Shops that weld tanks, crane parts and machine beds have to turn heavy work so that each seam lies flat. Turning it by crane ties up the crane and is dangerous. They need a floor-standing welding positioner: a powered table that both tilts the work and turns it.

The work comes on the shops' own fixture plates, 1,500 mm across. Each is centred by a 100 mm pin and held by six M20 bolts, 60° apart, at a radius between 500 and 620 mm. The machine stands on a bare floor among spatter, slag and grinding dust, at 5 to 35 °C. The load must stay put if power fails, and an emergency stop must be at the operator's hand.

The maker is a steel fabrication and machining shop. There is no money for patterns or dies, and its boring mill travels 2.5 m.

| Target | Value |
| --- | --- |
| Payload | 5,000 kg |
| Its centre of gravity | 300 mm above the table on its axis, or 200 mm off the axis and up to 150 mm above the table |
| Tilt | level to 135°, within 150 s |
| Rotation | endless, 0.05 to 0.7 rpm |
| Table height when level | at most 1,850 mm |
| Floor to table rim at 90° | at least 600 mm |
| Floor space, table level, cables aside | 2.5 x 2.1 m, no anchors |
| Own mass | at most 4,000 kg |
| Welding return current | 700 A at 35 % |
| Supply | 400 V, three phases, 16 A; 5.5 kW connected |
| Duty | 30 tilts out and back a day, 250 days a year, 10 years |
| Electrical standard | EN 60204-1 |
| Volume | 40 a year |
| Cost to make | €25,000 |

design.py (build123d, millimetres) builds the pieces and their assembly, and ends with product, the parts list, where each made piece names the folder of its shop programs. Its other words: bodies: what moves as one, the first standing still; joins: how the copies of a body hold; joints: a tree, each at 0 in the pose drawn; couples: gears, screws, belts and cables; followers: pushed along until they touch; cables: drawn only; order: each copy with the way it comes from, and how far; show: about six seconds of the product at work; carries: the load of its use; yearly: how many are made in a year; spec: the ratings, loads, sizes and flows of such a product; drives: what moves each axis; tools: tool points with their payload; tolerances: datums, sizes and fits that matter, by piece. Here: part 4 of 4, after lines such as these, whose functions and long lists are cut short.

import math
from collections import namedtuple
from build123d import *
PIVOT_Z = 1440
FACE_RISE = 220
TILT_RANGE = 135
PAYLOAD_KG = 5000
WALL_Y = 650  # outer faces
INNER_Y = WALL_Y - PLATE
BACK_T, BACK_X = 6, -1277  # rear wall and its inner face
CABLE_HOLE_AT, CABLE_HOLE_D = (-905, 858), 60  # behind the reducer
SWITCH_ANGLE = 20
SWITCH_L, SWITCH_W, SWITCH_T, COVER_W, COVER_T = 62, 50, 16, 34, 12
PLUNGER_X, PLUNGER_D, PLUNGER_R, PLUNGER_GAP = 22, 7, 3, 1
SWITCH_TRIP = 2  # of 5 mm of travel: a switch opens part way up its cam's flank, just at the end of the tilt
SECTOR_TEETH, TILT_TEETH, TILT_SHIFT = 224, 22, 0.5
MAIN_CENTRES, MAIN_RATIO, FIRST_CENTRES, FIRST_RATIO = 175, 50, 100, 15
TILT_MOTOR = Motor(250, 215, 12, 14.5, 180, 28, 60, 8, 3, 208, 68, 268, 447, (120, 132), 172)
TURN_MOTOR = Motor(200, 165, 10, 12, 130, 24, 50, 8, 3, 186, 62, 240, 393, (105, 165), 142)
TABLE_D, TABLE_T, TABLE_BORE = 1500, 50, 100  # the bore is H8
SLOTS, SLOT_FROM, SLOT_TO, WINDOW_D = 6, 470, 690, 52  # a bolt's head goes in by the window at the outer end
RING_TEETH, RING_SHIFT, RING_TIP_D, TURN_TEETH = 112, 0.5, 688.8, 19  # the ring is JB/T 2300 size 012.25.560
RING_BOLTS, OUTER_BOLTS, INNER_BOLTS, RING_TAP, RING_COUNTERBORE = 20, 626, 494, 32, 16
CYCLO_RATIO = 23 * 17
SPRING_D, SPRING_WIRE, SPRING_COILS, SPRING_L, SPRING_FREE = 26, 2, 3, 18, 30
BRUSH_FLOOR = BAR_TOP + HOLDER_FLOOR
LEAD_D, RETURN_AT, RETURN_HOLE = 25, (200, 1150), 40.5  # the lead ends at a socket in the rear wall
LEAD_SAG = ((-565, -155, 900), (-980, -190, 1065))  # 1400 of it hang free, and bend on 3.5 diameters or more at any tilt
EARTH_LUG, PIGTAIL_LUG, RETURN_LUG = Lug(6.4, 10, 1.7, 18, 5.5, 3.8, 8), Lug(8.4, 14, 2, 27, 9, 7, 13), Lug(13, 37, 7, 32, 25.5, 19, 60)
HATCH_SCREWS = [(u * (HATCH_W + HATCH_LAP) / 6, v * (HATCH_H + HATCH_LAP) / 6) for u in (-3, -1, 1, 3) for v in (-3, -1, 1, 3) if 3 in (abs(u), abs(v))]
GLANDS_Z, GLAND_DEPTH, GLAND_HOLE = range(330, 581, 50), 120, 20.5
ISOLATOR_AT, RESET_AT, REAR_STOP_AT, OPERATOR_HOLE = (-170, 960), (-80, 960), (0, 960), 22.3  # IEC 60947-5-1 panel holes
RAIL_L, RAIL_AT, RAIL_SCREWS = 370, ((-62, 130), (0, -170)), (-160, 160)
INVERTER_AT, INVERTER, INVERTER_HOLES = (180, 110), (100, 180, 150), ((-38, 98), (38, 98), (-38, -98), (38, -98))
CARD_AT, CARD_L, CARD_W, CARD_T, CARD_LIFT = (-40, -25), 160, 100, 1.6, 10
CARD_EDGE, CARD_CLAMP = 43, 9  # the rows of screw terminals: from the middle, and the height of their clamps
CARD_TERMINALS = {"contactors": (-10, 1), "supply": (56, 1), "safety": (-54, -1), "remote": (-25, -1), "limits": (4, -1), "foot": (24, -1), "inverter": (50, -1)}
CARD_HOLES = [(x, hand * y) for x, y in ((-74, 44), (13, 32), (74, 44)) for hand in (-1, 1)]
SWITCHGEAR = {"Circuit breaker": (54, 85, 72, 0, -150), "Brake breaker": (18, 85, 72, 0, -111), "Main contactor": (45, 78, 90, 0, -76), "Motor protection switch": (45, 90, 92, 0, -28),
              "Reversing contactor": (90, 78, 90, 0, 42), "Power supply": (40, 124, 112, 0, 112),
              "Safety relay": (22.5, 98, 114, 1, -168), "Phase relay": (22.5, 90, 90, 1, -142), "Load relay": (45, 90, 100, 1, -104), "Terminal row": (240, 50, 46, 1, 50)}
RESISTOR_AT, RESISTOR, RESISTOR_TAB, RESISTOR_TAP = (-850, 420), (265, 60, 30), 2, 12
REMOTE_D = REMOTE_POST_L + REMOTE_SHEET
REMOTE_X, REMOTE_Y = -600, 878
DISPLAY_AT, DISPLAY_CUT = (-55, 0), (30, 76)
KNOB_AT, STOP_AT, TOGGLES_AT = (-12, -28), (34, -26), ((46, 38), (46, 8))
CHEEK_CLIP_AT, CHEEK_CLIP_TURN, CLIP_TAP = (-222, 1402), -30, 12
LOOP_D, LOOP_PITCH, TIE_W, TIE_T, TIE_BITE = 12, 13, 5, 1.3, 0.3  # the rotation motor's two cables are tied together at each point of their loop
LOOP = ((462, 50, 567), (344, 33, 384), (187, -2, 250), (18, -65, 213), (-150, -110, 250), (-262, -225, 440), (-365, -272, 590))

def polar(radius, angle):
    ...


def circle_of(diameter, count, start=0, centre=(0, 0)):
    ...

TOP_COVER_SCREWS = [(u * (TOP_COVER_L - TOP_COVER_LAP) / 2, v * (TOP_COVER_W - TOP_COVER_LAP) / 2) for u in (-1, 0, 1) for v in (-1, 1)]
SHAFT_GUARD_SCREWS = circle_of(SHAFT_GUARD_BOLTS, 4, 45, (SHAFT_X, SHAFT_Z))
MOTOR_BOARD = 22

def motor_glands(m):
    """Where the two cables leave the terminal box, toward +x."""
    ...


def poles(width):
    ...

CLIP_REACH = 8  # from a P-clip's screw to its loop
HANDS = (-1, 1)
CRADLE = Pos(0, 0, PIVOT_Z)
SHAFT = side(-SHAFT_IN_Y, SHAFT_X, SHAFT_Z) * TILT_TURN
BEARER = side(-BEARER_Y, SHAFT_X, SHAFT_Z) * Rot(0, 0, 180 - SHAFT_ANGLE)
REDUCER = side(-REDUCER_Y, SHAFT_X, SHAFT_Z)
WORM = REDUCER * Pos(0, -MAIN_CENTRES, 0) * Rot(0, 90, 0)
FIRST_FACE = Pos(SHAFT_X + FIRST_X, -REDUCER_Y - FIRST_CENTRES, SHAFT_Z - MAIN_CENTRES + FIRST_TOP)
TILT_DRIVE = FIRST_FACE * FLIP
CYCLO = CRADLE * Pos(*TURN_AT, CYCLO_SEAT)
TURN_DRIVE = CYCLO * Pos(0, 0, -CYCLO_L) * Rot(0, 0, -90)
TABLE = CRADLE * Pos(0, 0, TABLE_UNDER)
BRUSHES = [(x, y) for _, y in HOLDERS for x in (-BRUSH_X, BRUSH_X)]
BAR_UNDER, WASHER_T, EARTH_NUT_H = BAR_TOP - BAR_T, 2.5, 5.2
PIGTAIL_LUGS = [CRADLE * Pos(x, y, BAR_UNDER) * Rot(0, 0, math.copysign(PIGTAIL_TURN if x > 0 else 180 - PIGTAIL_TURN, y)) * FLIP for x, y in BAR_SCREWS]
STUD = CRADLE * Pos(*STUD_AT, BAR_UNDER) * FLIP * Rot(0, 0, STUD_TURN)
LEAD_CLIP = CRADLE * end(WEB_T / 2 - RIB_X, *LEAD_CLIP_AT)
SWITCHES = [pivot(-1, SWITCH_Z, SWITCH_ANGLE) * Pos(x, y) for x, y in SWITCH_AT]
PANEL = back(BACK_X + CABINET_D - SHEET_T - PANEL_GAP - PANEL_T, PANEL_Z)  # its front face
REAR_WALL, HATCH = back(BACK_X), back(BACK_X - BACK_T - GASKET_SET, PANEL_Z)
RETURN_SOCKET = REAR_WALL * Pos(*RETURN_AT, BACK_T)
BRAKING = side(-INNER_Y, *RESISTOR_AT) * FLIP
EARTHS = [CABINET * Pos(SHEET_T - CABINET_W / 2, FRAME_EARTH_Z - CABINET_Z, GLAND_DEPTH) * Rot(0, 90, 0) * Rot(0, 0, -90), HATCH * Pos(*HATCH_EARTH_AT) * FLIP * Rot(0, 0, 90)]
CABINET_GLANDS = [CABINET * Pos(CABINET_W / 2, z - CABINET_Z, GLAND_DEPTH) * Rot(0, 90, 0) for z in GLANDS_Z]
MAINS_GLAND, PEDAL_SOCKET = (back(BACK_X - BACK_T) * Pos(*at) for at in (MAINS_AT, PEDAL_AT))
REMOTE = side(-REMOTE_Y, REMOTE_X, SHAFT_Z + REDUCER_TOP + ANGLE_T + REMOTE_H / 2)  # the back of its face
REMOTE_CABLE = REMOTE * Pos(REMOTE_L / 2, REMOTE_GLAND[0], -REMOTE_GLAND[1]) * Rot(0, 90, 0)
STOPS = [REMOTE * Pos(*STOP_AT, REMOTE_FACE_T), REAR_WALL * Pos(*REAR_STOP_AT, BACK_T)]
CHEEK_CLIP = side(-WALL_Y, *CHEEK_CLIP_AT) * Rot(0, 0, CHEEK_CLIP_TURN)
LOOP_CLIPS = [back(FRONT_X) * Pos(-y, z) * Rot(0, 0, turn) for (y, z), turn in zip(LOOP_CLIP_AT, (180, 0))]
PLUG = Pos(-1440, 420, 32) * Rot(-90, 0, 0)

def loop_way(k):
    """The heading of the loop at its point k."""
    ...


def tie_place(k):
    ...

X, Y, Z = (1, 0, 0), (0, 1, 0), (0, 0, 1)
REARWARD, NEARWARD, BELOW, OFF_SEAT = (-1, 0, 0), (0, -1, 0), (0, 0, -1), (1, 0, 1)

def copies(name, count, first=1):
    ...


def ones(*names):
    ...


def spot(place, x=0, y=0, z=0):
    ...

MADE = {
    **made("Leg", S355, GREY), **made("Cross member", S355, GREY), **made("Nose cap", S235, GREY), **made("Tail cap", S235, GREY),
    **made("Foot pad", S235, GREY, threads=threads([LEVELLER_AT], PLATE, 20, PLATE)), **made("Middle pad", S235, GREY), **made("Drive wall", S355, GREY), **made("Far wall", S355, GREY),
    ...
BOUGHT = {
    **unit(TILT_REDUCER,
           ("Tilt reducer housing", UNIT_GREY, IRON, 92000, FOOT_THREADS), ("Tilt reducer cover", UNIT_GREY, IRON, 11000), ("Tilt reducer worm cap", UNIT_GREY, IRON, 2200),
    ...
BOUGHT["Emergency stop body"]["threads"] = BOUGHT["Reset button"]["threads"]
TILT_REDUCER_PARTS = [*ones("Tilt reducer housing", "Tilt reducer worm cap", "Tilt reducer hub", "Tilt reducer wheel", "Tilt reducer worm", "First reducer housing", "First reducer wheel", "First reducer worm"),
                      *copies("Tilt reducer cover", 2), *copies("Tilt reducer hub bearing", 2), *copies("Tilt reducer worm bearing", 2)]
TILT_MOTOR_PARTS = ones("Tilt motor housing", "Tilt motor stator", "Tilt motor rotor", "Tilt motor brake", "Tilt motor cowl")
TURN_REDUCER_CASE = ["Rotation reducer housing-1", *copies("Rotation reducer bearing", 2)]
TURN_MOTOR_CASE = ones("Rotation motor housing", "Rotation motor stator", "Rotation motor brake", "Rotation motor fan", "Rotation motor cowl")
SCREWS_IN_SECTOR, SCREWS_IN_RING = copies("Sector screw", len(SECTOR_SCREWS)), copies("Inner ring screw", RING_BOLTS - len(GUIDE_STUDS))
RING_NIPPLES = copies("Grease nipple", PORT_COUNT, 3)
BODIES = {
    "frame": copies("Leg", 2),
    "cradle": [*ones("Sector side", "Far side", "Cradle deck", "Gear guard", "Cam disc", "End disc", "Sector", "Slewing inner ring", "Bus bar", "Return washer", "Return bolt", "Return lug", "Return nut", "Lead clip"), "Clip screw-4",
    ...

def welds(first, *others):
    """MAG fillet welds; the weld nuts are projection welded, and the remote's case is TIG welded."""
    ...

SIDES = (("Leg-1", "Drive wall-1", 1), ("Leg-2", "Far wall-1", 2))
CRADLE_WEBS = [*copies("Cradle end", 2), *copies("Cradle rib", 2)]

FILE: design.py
JOINS = [
    *(join for leg, wall, k in SIDES for join in (
        *welds(leg, wall, f"Nose cap-{k}", f"Tail cap-{k}", f"Foot pad-{k}", f"Foot pad-{k + 2}", f"Middle pad-{k}", *copies("Cross member", 3)),
        *welds(wall, f"Cheek flat-{k}", f"Pillow seat-{k}", *ones("Front wall", "Rear wall", "Top deck"), *copies("Lifting eye", 2, 2 * k - 1)))),
    *welds("Front wall-1", "Cross member-2"), *welds("Rear wall-1", "Cross member-3", "Top deck-1", "Cabinet-1", *copies("Cabinet end", 2)), *welds("Far wall-1", "Stop block-1"),
    *welds("Cabinet-1", *copies("Cabinet end", 2), *copies("Weld nut", 4)), *welds("Remote case-1", *copies("Remote end", 2)),
    *welds("Drive wall-1", *copies("Reducer pad", 2), *copies("Bearer rib", 2), *ones("Mesh cover", "Rim bar")), *welds("Bearer plate-1", *copies("Bearer rib", 2), *ones("Mesh cover", "Rim strip")),
    *welds("Cradle deck-1", "Sector side-1", "Far side-1", "Gear guard-1", *CRADLE_WEBS), *welds("Sector side-1", "Trunnion boss-1", *CRADLE_WEBS),
    *welds("Far side-1", "Trunnion boss-2", *CRADLE_WEBS, *copies("Stop lug", 2)),
    # The bushes have their interference; the dowels are m6 in H7, and are drawn at size
    *([f"{inner}-{k}", outer.format(k), "press"] for k in (1, 2)
      for inner, outer in (("Pivot bush", "Pillow block-{}"), ("Seat dowel", "Pillow seat-{}"), ("Sector dowel", "Sector side-1"), ("Bearing dowel", "Bearer plate-1"), ("Pad dowel", "Reducer pad-{}"))),
    *([f"{name}-1", f"Mounting rail-{rail + 1}", "snap"] for name, (_, _, _, rail, _) in SWITCHGEAR.items()),
    ["Wall bush-1", "Drive wall-1", "snap"], ["Speed display-1", "Remote face-1", "snap"], ["Speed knob-1", "Speed potentiometer-1", "press"],
    ["Hatch gasket-1", "Hatch cover-1", "glue"], ["Remote gasket-1", "Remote face-1", "glue"], ["Remote end-2", "Reducer bracket-1", "rests"],
]


def hinge(name, on, moves, at, axis, **more):
    return {"name": name, "type": "hinge", "on": on, "moves": moves, "at": at, "axis": axis, **more}


JOINTS = [
    hinge("tilt", "frame", "cradle", spot(CRADLE), Y, range=[0, TILT_RANGE]),
    hinge("rotation", "cradle", "table", spot(TABLE), Z),
    hinge("tilt shaft", "frame", "tilt shaft", spot(REDUCER), Y),
    hinge("tilt worm", "frame", "tilt worm", spot(WORM), X),
    hinge("tilt rotor", "frame", "tilt rotor", spot(FIRST_FACE), Z),
    hinge("rotation shaft", "cradle", "rotation shaft", spot(CYCLO), Z),
    hinge("rotation rotor", "cradle", "rotation rotor", spot(TURN_DRIVE), Z),
    # The plungers' ranges end where they trip; they have 3 mm more for an overrun
    *({"name": name, "type": "slide", "on": "frame", "moves": name, "at": spot(place, PLUNGER_X), "axis": NEARWARD, "range": travel}
      for name, place, travel in zip(("level plunger", "end plunger"), SWITCHES, ([-SWITCH_TRIP, 0], [0, SWITCH_TRIP]))),
]

COUPLES = [
    {"follows": "tilt shaft", "drive": "tilt", "ratio": -SECTOR_TEETH / TILT_TEETH, "between": ones("Tilt shaft", "Sector")},
    {"follows": "tilt worm", "drive": "tilt shaft", "ratio": MAIN_RATIO, "between": ones("Tilt reducer worm", "Tilt reducer wheel"), "unit": True},
    {"follows": "tilt rotor", "drive": "tilt worm", "ratio": FIRST_RATIO, "between": ones("First reducer worm", "First reducer wheel"), "unit": True},
    {"follows": "rotation shaft", "drive": "rotation", "ratio": -RING_TEETH / TURN_TEETH, "between": ones("Rotation pinion", "Slewing outer ring")},
    {"follows": "rotation rotor", "drive": "rotation shaft", "ratio": CYCLO_RATIO, "between": ones("Rotation reducer input", "Rotation reducer output"), "unit": True},
]


def cable(d, finish, *points, body="frame"):
    """Through points, or through (point, heading) pairs; a name in the row changes the body that carries the rest."""
    stations = []
    for point in points:
        if isinstance(point, str):
            body = point
        else:
            stations.append((body, *(point if len(point) == 2 else (point, None))))
    through = []
    for k, (on, at, given) in enumerate(stations):
        here, before, after = Vector(*at), Vector(*stations[max(k - 1, 0)][1]), Vector(*stations[min(k + 1, len(stations) - 1)][1])
        way = Vector(*given) if given else sum((step.normalized() for step in (here - before, after - here) if step.length), Vector())
        through.append([on, list(at), [round(v, 3) for v in way.normalized()]])
    return {"d": d, "finish": finish, "through": through}


def terminal(name, pole, row):
    """A screw terminal of a unit on the rails, on the panel; row 1 is the upper one."""
    width, height, depth, rail, along = SWITCHGEAR[name]
    return RAIL_AT[rail][0] + along + 12 * (pole - (poles(width) - 1) / 2), RAIL_AT[rail][1] + row * 0.375 * height, 0.7 * depth


def on_card(name, aside=0):
    x, row = CARD_TERMINALS[name]
    return CARD_AT[0] + x + aside, CARD_AT[1] + row * CARD_EDGE, CARD_LIFT + CARD_T + CARD_CLAMP


def on_inverter(x):
    return spot(PANEL, INVERTER_AT[0] + x, INVERTER_AT[1] - INVERTER[1] / 2, 110), BELOW


def on_isolator(x):
    return spot(REAR_WALL, ISOLATOR_AT[0] + x, ISOLATOR_AT[1] - 30, -40), BELOW


def heading(place, x=0, y=0, z=0):
    return spot(Rot(*place.orientation), x, y, z)


def in_lug(place, lug, way=-1):
    """The mouth of a straight lug, heading into it or out of it."""
    return spot(place, lug.reach, 0, lug.tube / 2), heading(place, way)


def on_earth(k):
    return in_lug(EARTHS[k] * Pos(0, 0, EARTH_NUT_H), EARTH_LUG, 1)


def wires(d, finish, start, finish_at, lift=130):
    """A bundle that arches over the panel from one unit to another."""
    (a, a_way), (b, b_way) = (point if len(point) == 2 else (spot(PANEL, *point), REARWARD) for point in (start, finish_at))
    crown = (spot(PANEL, z=lift)[0], (a[1] + b[1]) / 2, (a[2] + b[2]) / 2)
    return cable(d, finish, (a, a_way), crown, (b, [-v for v in b_way]))


def field(pole):
    """The lower side of the terminal row takes the leads from outside."""
    return spot(PANEL, *terminal("Terminal row", pole, -1)), X


def into_cabinet(gland):
    return [(spot(CABINET_GLANDS[gland], z=z), Y) for z in (60, -40)]


def through_wall(x, z):
    return [((CABLE_HOLE_AT[0] + x, y, CABLE_HOLE_AT[1] + z), Y) for y in (-WALL_Y, 15 - INNER_Y)]


def loop_cable(k, *inside):
    """From the rotation motor, in a loop that is long enough for the whole tilt, to the cabinet."""
    # 1800 hang free between the motor's gland and the clip behind the front wall, which are 1060 apart at most; the ties bind the two cables to each other only
    (gx, gy, gz), (x, y, z), aside = motor_glands(TURN_MOTOR)[k], spot(LOOP_CLIPS[k], CLIP_REACH + 6, 0, 8), LOOP_PITCH * k
    return cable(LOOP_D, BLACK, "cradle", (spot(TURN_DRIVE, MOTOR_BOARD, gy, gz), NEARWARD), (spot(TURN_DRIVE, gx + 30, gy, gz), NEARWARD), (505 + aside, 45, 810 + 2 * aside), "frame",
                 *((spot(tie_place(n), aside - LOOP_PITCH / 2, 0, hand * TIE_W), tuple(loop_way(n))) for n in range(len(LOOP)) for hand in HANDS),
                 ((x + 66, y, z + 34), (-1, 0, 1)), ((x + 38, y, z + 46), REARWARD), ((x, y, z + 8), BELOW), ((x, y, z - 20), BELOW),
                 (-700, -380 + 30 * k, GLANDS_Z[k] + 40), (-1080, -450 + 10 * k, GLANDS_Z[k]), *into_cabinet(k), *inside)


def pigtail(brush, lug):
    """Down through the spring and the holder, and by a slack loop to its lug."""
    return cable(6, "copper", *((spot(CRADLE, *brush, z), BELOW) for z in (BRUSH_FLOOR + SPRING_L, BAR_UNDER - 12)), spot(lug, PIGTAIL_LUG.reach + 8, 0, 42),
                 (spot(lug, PIGTAIL_LUG.reach + 26, 0, 23), Z), in_lug(lug, PIGTAIL_LUG), body="cradle")


def in_remote(at, deep, aside):
    return spot(REMOTE, at[0] + aside, at[1], -deep)


def remote_wires(start, finish_at):
    return cable(2, "blue plastic", (start, Y), ((start[0] + finish_at[0]) / 2, REMOTE_D - REMOTE_Y - 14, (start[2] + finish_at[2]) / 2), (finish_at, NEARWARD))


BLACK, PALE, POWER, CONTROL, EARTH = "black rubber", "#cfd2c4 plastic", "black plastic", "blue plastic", "#8fb52a plastic"
FLOOR_LOOP = ((-410, -800, 370), (-500, -830, 90), (-490, -800, 12), (-370, -740, 5), (-220, -760, 5), (-250, -890, 5), (-430, -945, 5), (-640, -850, 16), (-870, -795, 16), (-1000, -830, 190), (-1060, -840, 470))
DOWN_CHEEK = spot(Rot(90, 0, CHEEK_CLIP_TURN), y=-1)
BRAKE_GLAND, TILT_GLAND = motor_glands(TILT_MOTOR)

# Supply rails
#   400 V, 3 phases, 16 A: plug, isolator, circuit breaker, then the main contactor, which the safety relay drops
#   230 V, 1 A: one phase after the circuit breaker, and the neutral, for the power supply
#   230 V, 2 A: one phase after the main contactor, through the brake breaker, for the rotation motor's brake and fan; so every stop closes both brakes
#   earth: from the plug to the earth terminals on the rail, one conductor to a clamp: frame stud, hatch stud, inverter, braking resistor and a core of each motor's cable, which earths the cradle past its bushes
#   24 V DC, 5 A: power supply, for the safety relay, the logic card, the contactor coils, the remote and the switches
#   welding return, 700 A at 35 %: faceplate, contact ring, brushes, pigtails, bus bar, a lead of 185 mm2, socket in the rear wall; insulated from cradle and frame
# Loads and inputs
#   tilt motor, 6.3 A: motor protection switch, load relay, reversing contactor, 4-core cable; its brake hangs on the motor's leads through a rectifier in its terminal box
#   rotation motor, 3.5 A: inverter, screened 4-core loop cable
#   braking resistor, 3 A: the inverter's chopper, 5-core cable; its thermal switch trips the inverter
#   rotation brake (inverter's relay, rectifier) and fan: terminal row, 5-core loop cable
#   two limit switches: their leads are spliced to a 4-core cable, terminal row, logic card; each blocks its own direction
#   stop button, speed knob, display and both toggles: 14-core remote cable, terminal row, then the safety relay, the logic card, or the inverter for knob and display
#   foot switch socket: logic card; the bridging plug lets the table turn without a foot switch
# Stop circuit
#   both channels of the safety relay run through the stop buttons on the remote and the rear wall, the phase relay and the load relay
#   the phase relay keeps the machine off on a socket with the wrong phase order; the load relay trips at the tilt's peak torque, as on a hard stop
#   its three outputs feed the main contactor's coil, the logic card's run signals and the inverter's safe torque off
#   its reset runs through the reset button, the contactors' mirror contacts and the logic card, and so is refused unless both toggles are at off
CABLES = [
    cable(12, BLACK, (spot(PLUG), NEARWARD), (-1460, 280, 7), (-1570, 170, 7), (-1540, 180, 160), (-1420, 200, 280), *((spot(MAINS_GLAND, z=z), X) for z in (35, -12)),
          (spot(PANEL, -205, -220, 140), Z), (spot(PANEL, -192, 200, 145), Z), (on_isolator(-18)[0], Z)),
    cable(10, PALE, (spot(REMOTE, STOP_AT[0] + 10, STOP_AT[1] + 4, -38), X), (spot(REMOTE_CABLE, z=-12), X), (spot(REMOTE_CABLE, z=30), X), (-422, -833, 1358), (-410, -835, 1280), (-372, -855, 1030), (-350, -825, 690),
          *FLOOR_LOOP, (-1090, -830, 650), (-1080, -750, 735), (-1035, -676, 790), ((-955, -682, 848), X), *through_wall(-12, -10), (-1060, -520, 680), (-1170, -450, 520), *into_cabinet(3), spot(PANEL, 190, -160, 110), field(17)),
    cable(12, BLACK, (spot(TILT_DRIVE, MOTOR_BOARD, *TILT_GLAND[1:]), X), (spot(TILT_DRIVE, TILT_GLAND[0] + 26, *TILT_GLAND[1:]), X), (-854, -1035, 1203), (-853, -995, 1093), (-864, -930, 1043), (-864, -810, 1039),
          (-885, -710, 995), ((-905, -688, 912), BELOW), *through_wall(0, 14), (-1060, -530, 740), (-1170, -455, 580), *into_cabinet(4),
          spot(PANEL, 100, -30, 120), spot(PANEL, 30, 70, 115), (spot(PANEL, *terminal("Reversing contactor", 5, -1)), X)),
    cable(6, "#8d959b plastic", (spot(TILT_DRIVE, MOTOR_BOARD, *BRAKE_GLAND[1:]), X), (spot(TILT_DRIVE, BRAKE_GLAND[0] + 26, *BRAKE_GLAND[1:]), X),
          spot(TILT_DRIVE, *polar(136, 42), BRAKE_GLAND[2] - 2), (spot(TILT_DRIVE, *polar(98, 35), -TILT_MOTOR.cowl), Z)),
    cable(8, BLACK, (spot(CHEEK_CLIP, CLIP_REACH + 4, 30, 6), DOWN_CHEEK), (spot(CHEEK_CLIP, CLIP_REACH + 4, -20, 6), DOWN_CHEEK), (-320, -664, 1212), (-450, -668, 1010), (-555, -668, 900),
          (-700, -672, 858), ((-860, -676, 850), REARWARD), *through_wall(13, -9), (-1050, -510, 630), (-1170, -445, 470), *into_cabinet(2), field(19)),
    *(cable(5, "white plastic", (spot(place, -SWITCH_L / 2, 8, SWITCH_T / 2), spot(Rot(90, 0, 0) * Rot(0, 0, SWITCH_ANGLE), -1)), *bends, (spot(CHEEK_CLIP, CLIP_REACH + 4, 30, 6), DOWN_CHEEK))
      for place, bends in zip(SWITCHES, (((-90, -686, 1440), (-160, -676, 1462)), ((-70, -694, 1392), (-155, -680, 1452))))),
    loop_cable(0, spot(PANEL, 205, -220, 150), spot(PANEL, 205, -70, 150), (on_inverter(14)[0], Z)), loop_cable(1, field(15)),
    cable(9, BLACK, (spot(BRAKING, 20 - RESISTOR[0] / 2, -18, 15), REARWARD), (-1050, -595, 470), (-1130, -540, 610), (-1190, -430, 600), *into_cabinet(5), (on_inverter(30)[0], Z)),

    wires(6, POWER, on_isolator(0), terminal("Circuit breaker", 1, -1), 115),
    wires(3, CONTROL, on_isolator(10), terminal("Terminal row", 3, -1), 135),
    wires(3, CONTROL, terminal("Terminal row", 3, 1), terminal("Power supply", 0, 1), 145),
    wires(4, POWER, terminal("Circuit breaker", 3, 1), terminal("Power supply", 1, 1), 135),
    wires(4, POWER, terminal("Circuit breaker", 0, 1), terminal("Phase relay", 0, 1), 130),
    wires(6, POWER, terminal("Circuit breaker", 1, 1), terminal("Main contactor", 1, 1), 90),
    wires(6, POWER, terminal("Main contactor", 1, -1), terminal("Motor protection switch", 1, -1), 95),
    wires(6, POWER, terminal("Motor protection switch", 1, 1), terminal("Load relay", 1, 1), 150),
    wires(6, POWER, terminal("Load relay", 2, 1), terminal("Reversing contactor", 2, 1), 160),
    wires(6, POWER, terminal("Main contactor", 2, -1), on_inverter(-38), 150),
    wires(3, POWER, terminal("Main contactor", 0, -1), terminal("Brake breaker", 0, -1), 85),
    wires(3, POWER, terminal("Brake breaker", 0, 1), terminal("Terminal row", 14, 1), 150),
    wires(3, POWER, terminal("Terminal row", 14, -1), on_inverter(0), 120),
    wires(3, POWER, on_inverter(5), terminal("Terminal row", 15, 1), 110),
    wires(4, CONTROL, terminal("Power supply", 1, -1), on_card("supply"), 100),
    wires(4, CONTROL, on_card("contactors"), terminal("Reversing contactor", 1, -1), 85),
    wires(4, CONTROL, on_card("inverter"), on_inverter(-18), 90),
    *(wires(4, CONTROL, on_card(name), terminal("Terminal row", pole, 1), 70) for name, pole in (("remote", 17), ("limits", 19), ("foot", 12))),
    wires(4, CONTROL, terminal("Terminal row", 18, 1), on_inverter(-26), 100),
    wires(4, CONTROL, (spot(PEDAL_SOCKET, z=-14), X), terminal("Terminal row", 12, -1), 125),

    wires(4, CONTROL, (spot(STOPS[1], z=-44), X), terminal("Terminal row", 16, -1), 150),
    wires(4, CONTROL, terminal("Terminal row", 16, 1), terminal("Load relay", 0, 1), 125),
    wires(4, CONTROL, terminal("Load relay", 0, -1), terminal("Phase relay", 1, -1), 95),
    wires(4, CONTROL, terminal("Phase relay", 0, -1), terminal("Safety relay", 0, -1), 100),
    wires(4, CONTROL, (spot(REAR_WALL, *RESET_AT, BACK_T - 44), X), terminal("Reversing contactor", 0, 1), 125),
    wires(3, CONTROL, terminal("Reversing contactor", 0, -1), terminal("Main contactor", 2, 1), 130),
    wires(4, CONTROL, terminal("Safety relay", 0, 1), terminal("Main contactor", 0, 1), 140),
    wires(4, CONTROL, terminal("Safety relay", 1, 1), on_card("safety"), 100),
    wires(4, CONTROL, terminal("Safety relay", 1, -1), on_inverter(-10), 160),

    wires(4, EARTH, on_isolator(20), terminal("Terminal row", 0, 1), 130),
    wires(4, EARTH, terminal("Terminal row", 1, 1), on_inverter(42), 135),
    cable(4, EARTH, on_earth(0), (spot(PANEL, -275, -170, 90), BELOW), spot(PANEL, -170, -245, 70), spot(PANEL, -75, -215, 65), field(0)),
    cable(4, EARTH, on_earth(1), spot(PANEL, -170, -150, 165), spot(PANEL, -140, -240, 140), spot(PANEL, -60, -215, 90), field(1)),  # slack, so that the hatch can be lowered
    *(remote_wires(in_remote(STOP_AT, 44, aside), in_remote(at, deep, aside)) for aside in (-3, 3) for at, deep in ((DISPLAY_AT, 22), (KNOB_AT, 20), *((toggle, 16) for toggle in TOGGLES_AT))),

    *(pigtail(brush, lug) for brush, lug in zip(BRUSHES, PIGTAIL_LUGS)),
    cable(LEAD_D, BLACK, "cradle", (spot(STUD, RETURN_LUG.reach, 0, RETURN_LUG.barrel), BELOW),
          *((spot(LEAD_CLIP, CLIP_REACH + LEAD_D / 2, y, LEAD_D / 2 + 2), BELOW) for y in (10, -10)), "frame",
          (LEAD_SAG[0], REARWARD), LEAD_SAG[1], (spot(RETURN_SOCKET, z=-70), REARWARD)),
]


def put(what, way=Z, travel=100, **more):
    return {"put": [what] if isinstance(what, str) else what, "from": way, "travel": travel, **more}


def led(what, *moves):
    return {"put": [what] if isinstance(what, str) else what, "path": moves}


def flange_bolts(name, rise, start):
    """Each is slipped in sideways under the motor's fins."""
    return [led(f"{name}-{k}", (0, 0, rise), (x, y, 0)) for k, (x, y) in enumerate(circle_of(60, 4, start), 1)]


def group(name, first, *steps):
    return {"group": name, "steps": [{"put": [first] if isinstance(first, str) else first}, *steps]}


def sides(name, travel, count=1):
    """Comes from outside on the drive side, then on the far side."""
    return [put(copies(name, count, 1 + k * count), (0, hand, 0), travel) for k, hand in enumerate(HANDS)]


ORDER = [
    group("pedestal", "Leg-1",
          put(copies("Cross member", 3), Y), put("Leg-2", Y), put(copies("Nose cap", 2), OFF_SEAT), put(copies("Tail cap", 2), REARWARD),
          put([*copies("Foot pad", 4), *copies("Middle pad", 2)], BELOW),
          group("drive wall", "Drive wall-1", put(copies("Bearer rib", 2), Y), put(ones("Mesh cover", "Rim bar"), Y), put("Bearer plate-1", Y), put("Rim strip-1", heading(BEARER, 1)), put("Cheek flat-1", Y), put("Pillow seat-1", OFF_SEAT),
                put([*copies("Lifting eye", 2), *copies("Reducer pad", 2)], NEARWARD)),
          group("far wall", "Far wall-1", put(["Stop block-1", "Cheek flat-2"], NEARWARD), put("Pillow seat-2", OFF_SEAT), put(copies("Lifting eye", 2, 3), Y)),
          put("Front wall-1", Z, 200), put("@drive wall"), put("@far wall"),
          group("cabinet", "Cabinet-1", put(copies("Weld nut", 4), X, 20), put("Cabinet end-1", Z, 30), put("Cabinet end-2", BELOW, 30)),
          group("rear wall", "Rear wall-1", put("@cabinet", X)), put("@rear wall", REARWARD, 300), put("Top deck-1")),
    group("cradle weldment", "Cradle deck-1", put(CRADLE_WEBS, BELOW), put("Gear guard-1"),
          group("sector side", "Sector side-1", put("Trunnion boss-1", NEARWARD, 120)),
          group("far side", "Far side-1", put("Trunnion boss-2", Y, 120), put(copies("Stop lug", 2), Y)),
          put("@sector side", NEARWARD), put("@far side", Y)),
    {"put": ["@pedestal"]},
    put(copies("Levelling screw", 4)), put(copies("Levelling nut", 4)), put(copies("Seat dowel", 2), OFF_SEAT, 50), put("Wall bush-1", NEARWARD, 50),
    put(copies("Loop clip", 2), REARWARD, 30), put(copies("Clip screw", 2, 2), REARWARD, 30), put("Cheek clip-1", NEARWARD, 30), put("Clip screw-1", NEARWARD, 30),
    put("Braking resistor-1", Y, 50), put(copies("Resistor screw", 2), Y, 50), put(ones("Return socket body", "Return socket contact"), REARWARD), put("Return socket nut-1", X),

    led(copies("Cable gland", len(GLANDS_Z)), (0, -60, 0), (400, 0, 0), (0, 0, 450), (1500, 0, 0)), led(copies("Gland nut", len(GLANDS_Z)), (0, 60, 0), (0, 0, 80), (-300, 0, 0)),
    put([f"Cable gland-{len(GLANDS_Z) + 2}", "Foot switch socket-1"], REARWARD, 30), put("Bridging plug-1", REARWARD, 30),
    led("Earth screw-1", (0, 40, 0), (2500, 0, 0)), *(led(what, (0, -60, 0), (-300, 0, 0)) for what in ("Earth nut-1", "Earth lug-1", "Earth nut-3")),
    led("Isolator body-1", (30, 0, 0), (0, 0, -300), (-200, 0, 0)), put(ones("Isolator handle", "Reset button"), REARWARD, 60),
    put(["Emergency stop body-2", "Emergency stop head-2"], REARWARD, 60), led(["Reset button nut-1", "Emergency stop nut-2"], (60, 0, 0), (0, 0, -300), (-200, 0, 0)),

    put(ones("Flange bearing housing", "Flange bearing ring"), Y), *(led(copies(name, 4), (0, 120, 0), (1500, 0, 0)) for name in ("Bearing washer", "Bearing bolt")),
    group("tilt shaft", "Tilt shaft-1", put("Shaft key-1", heading(SHAFT, 1), 30)),
    put("@tilt shaft", NEARWARD, 320), put("Retainer-1", Y, 30), put(copies("Retainer screw", 2), Y, 30),
    put("Shaft guard-1", NEARWARD, 400), put(copies("Shaft guard screw", len(SHAFT_GUARD_SCREWS)), NEARWARD, 30),

    group("cradle", "@cradle weldment", put("Grease nipple-5", Y, 20),
          put("Trunnion pin-1", Y, 220), put("Trunnion pin-2", NEARWARD, 220), put(copies("Pin screw", 4), Y, 50), put(copies("Pin screw", 4, 5), NEARWARD, 50),
          put(copies("Sector dowel", 2), NEARWARD, 50), put("Sector-1", NEARWARD, 200), put(SCREWS_IN_SECTOR, NEARWARD, 90),
          group("near block", "Pillow block-1", put("Pivot bush-1", Y), put("Grease nipple-1", OFF_SEAT, 20)),
          group("far block", "Pillow block-2", put("Pivot bush-2", NEARWARD), put("Grease nipple-2", OFF_SEAT, 20)),
          put("@near block", NEARWARD), put("@far block", Y),
          group("cam disc", "Cam disc-1", put(copies("Cam", 2), NEARWARD, 20), put(copies("Cam screw", 2), NEARWARD, 20)),
          put("Thrust washer-1", NEARWARD, 30), put("@cam disc", NEARWARD, 30), put("End disc-1", Y, 30), *sides("Disc screw", 30, 2)),
    put("@cradle", OFF_SEAT, 900), put(copies("Block washer", 4), OFF_SEAT, 30), put(copies("Block bolt", 4), OFF_SEAT, 80),

    group("tilt reducer", TILT_REDUCER_PARTS, put("Reducer bracket-1"), put("Reducer bracket-2", BELOW), put(copies("Foot screw", 4)), put(copies("Foot screw", 4, 5), BELOW)),
    put("@tilt reducer", NEARWARD, 350), put(copies("Pad washer", 4), NEARWARD, 30), put(copies("Pad bolt", 4), NEARWARD, 60),
    put(copies("Pad dowel", 2), NEARWARD, 50), led(copies("Bearing dowel", 2), (0, 150, 0), (2000, 0, 0)),
    put(TILT_MOTOR_PARTS), *flange_bolts("Tilt motor bolt", 31, 45),

    group("table", "Faceplate-1", put("Contact ring-1", BELOW), put(copies("Contact screw", SLOTS), BELOW),
          put(ones("Slewing inner ring", "Slewing outer ring"), BELOW), put(RING_NIPPLES, BELOW, 20), put(copies("Outer ring screw", RING_BOLTS), BELOW), put(copies("Guide stud", 2), BELOW)),
    put("@table", Z, 200), led([*SCREWS_IN_RING, *copies("Guide stud nut", 2)], (0, 0, -950), (1500, 0, 0)),
    group("rotation reducer", [*TURN_REDUCER_CASE, *ones("Rotation reducer output", "Rotation reducer input")], put("Rotation pinion-1"), put("Retainer-2"), put(copies("Retainer screw", 2, 3))),
    led("@rotation reducer", (0, 0, -450), (1500, 0, 0)), led(copies("Reducer screw", 8), (0, 0, -600), (1500, 0, 0)),
    led([*TURN_MOTOR_CASE, "Rotation motor rotor-1"], (0, 0, -100), (1500, 0, 0)), *flange_bolts("Rotation motor bolt", -31, -45),
    group("brushes", "Bus bar-1", put([*copies("Brush holder", 2), *copies("Insulating pad", 2), "Return bolt-1"]), put(copies("Brush spring", 4)), put(copies("Earthing brush", 4)),
          put([*copies("Pigtail lug", 4), "Return lug-1"], BELOW, 40), put([*copies("Holder screw", 4), "Return washer-1"], BELOW, 80), put("Return nut-1", BELOW, 80)),
    *(led(what, (0, 0, -950), (1500, 0, 0)) for what in ("@brushes", copies("Insulating sleeve", 2), copies("Hanger washer", 2), copies("Hanger bolt", 2))),
    *(led(what, (30, 0, 0), (0, 0, -800), (1500, 0, 0)) for what in ("Lead clip-1", "Clip screw-4")),
    {"put": copies("Cable tie", len(LOOP)), "in_place": "tied"}, put("Top cover-1"), put(copies("Top cover screw", len(TOP_COVER_SCREWS)), Z, 30),

    group("limit switches", "Switch bracket-1", *(put([f"Limit switch {part}-{k}" for part in ("body", "cover", "plunger")], NEARWARD, 40) for k in (1, 2)), put(copies("Switch screw", 4), NEARWARD, 40)),
    put(copies("Bracket spacer", 2), NEARWARD, 30), put("@limit switches", NEARWARD, 40), put(copies("Bracket screw", 2), NEARWARD, 50),

    group("panel", "Control panel-1", put([*copies("Mounting rail", 2), *copies("Card standoff", len(CARD_HOLES)), "Inverter-1"], REARWARD, 30),
          put([*copies("Rail screw", 4), *copies("Inverter screw", 4)], REARWARD, 30), put("Logic card-1", REARWARD, 30), put(copies("Card screw", len(CARD_HOLES)), REARWARD, 20),
          put(ones(*SWITCHGEAR), REARWARD, 30)),
    put(copies("Panel spacer", 4), REARWARD, 220), put("@panel", REARWARD, 220), put(copies("Panel screw", 4), REARWARD, 220),
    group("hatch", "Hatch cover-1", put("Earth screw-2", REARWARD, 30), *(put(what, X, 30) for what in ("Hatch gasket-1", "Earth nut-2", "Earth lug-2", "Earth nut-4"))),
    put("@hatch", REARWARD), put(copies("Hatch screw", len(HATCH_SCREWS)), REARWARD, 20),

    group("remote face", "Remote face-1", put(ones("Remote gasket", "Speed potentiometer", "Rotation toggle switch", "Tilt toggle switch"), Y, 30), put(["Potentiometer nut-1", *copies("Toggle nut", 2), "Speed display-1"], NEARWARD, 40),
          put("Speed knob-1", NEARWARD, 30), put(ones("Emergency stop body", "Emergency stop head"), NEARWARD, 60), put("Emergency stop nut-1", Y, 60)),
    group("remote case", "Remote case-1", put("Remote end-1", Z, 20), put("Remote end-2", BELOW, 20)),
    group("remote", "@remote case", put(f"Cable gland-{len(GLANDS_Z) + 1}", X, 30), put(f"Gland nut-{len(GLANDS_Z) + 1}", REARWARD, 15), put(copies("Remote post", 4), NEARWARD, 90), put(copies("Remote back screw", 4), Y, 20),
          put("@remote face", NEARWARD, 60), put(copies("Remote face screw", 4), NEARWARD, 20)),
    put("@remote"), put("Mains plug-1"),
]

product = {
    "name": "Two-axis welding positioner, 5000 kg",
    "yearly": 40,
    "pieces": {**MADE, **BOUGHT},
    "bodies": BODIES,
    "joins": JOINS,
    "joints": JOINTS,
    "couples": COUPLES,
    "followers": [{"joint": name, "between": [f"Limit switch plunger-{k}", f"Cam-{k}"], "toward": -1} for k, name in enumerate(("level plunger", "end plunger"), 1)],
    # Tilt: 20 N m x 7636 at 0.25 overall gives 38,000; the reducer's 3050 N m set the rating, and the load relay the peak
    # Rotation: 10 N m x 2305, 0.7 rpm at 57 Hz; the reducer's 2000 N m set the rating, and the inverter's torque limit the peak
    "drives": [{"joint": "tilt", "by": ones("Tilt motor stator", "Tilt motor rotor"), "rated": 30000, "peak": 40000, "speed": 1.12, "brake": True},
               {"joint": "rotation", "by": ones("Rotation motor stator", "Rotation motor rotor"), "rated": 11300, "peak": 15000, "speed": 4.2, "brake": True}],
    # The payload may lie 300 above the face or 200 off centre, which gives the loads in spec; here it is on the face's middle
    "tools": [{"on": "Faceplate-1", "at": spot(TABLE, z=TABLE_T), "payload_kg": PAYLOAD_KG}],
    "carries": [{"on": ["Faceplate-1"], "newtons": 9.81 * PAYLOAD_KG}],
    "cables": CABLES,
    "order": ORDER,
    "tolerances": {"together": [["Reducer pad", "Reducer bracket"]]},
    "show": [{"move": {"tilt": 45}, "seconds": 1.2}, {"move": {"rotation": 180}, "seconds": 1.8, "steady": True}, {"move": {"tilt": 90, "rotation": 270}, "seconds": 1.2},
             {"move": {"tilt": TILT_RANGE, "rotation": 360}, "seconds": 1.2}, {"move": {"tilt": 0}, "seconds": 1.8}],
    "spec": {"grams": 3200000, "size": [None, None, PIVOT_Z + FACE_RISE], "volts": 400, "watts": 5500,
             "loads": [{"joint": "tilt", "newton_metres": 25500}, {"joint": "rotation", "newton_metres": 10000}]},
}
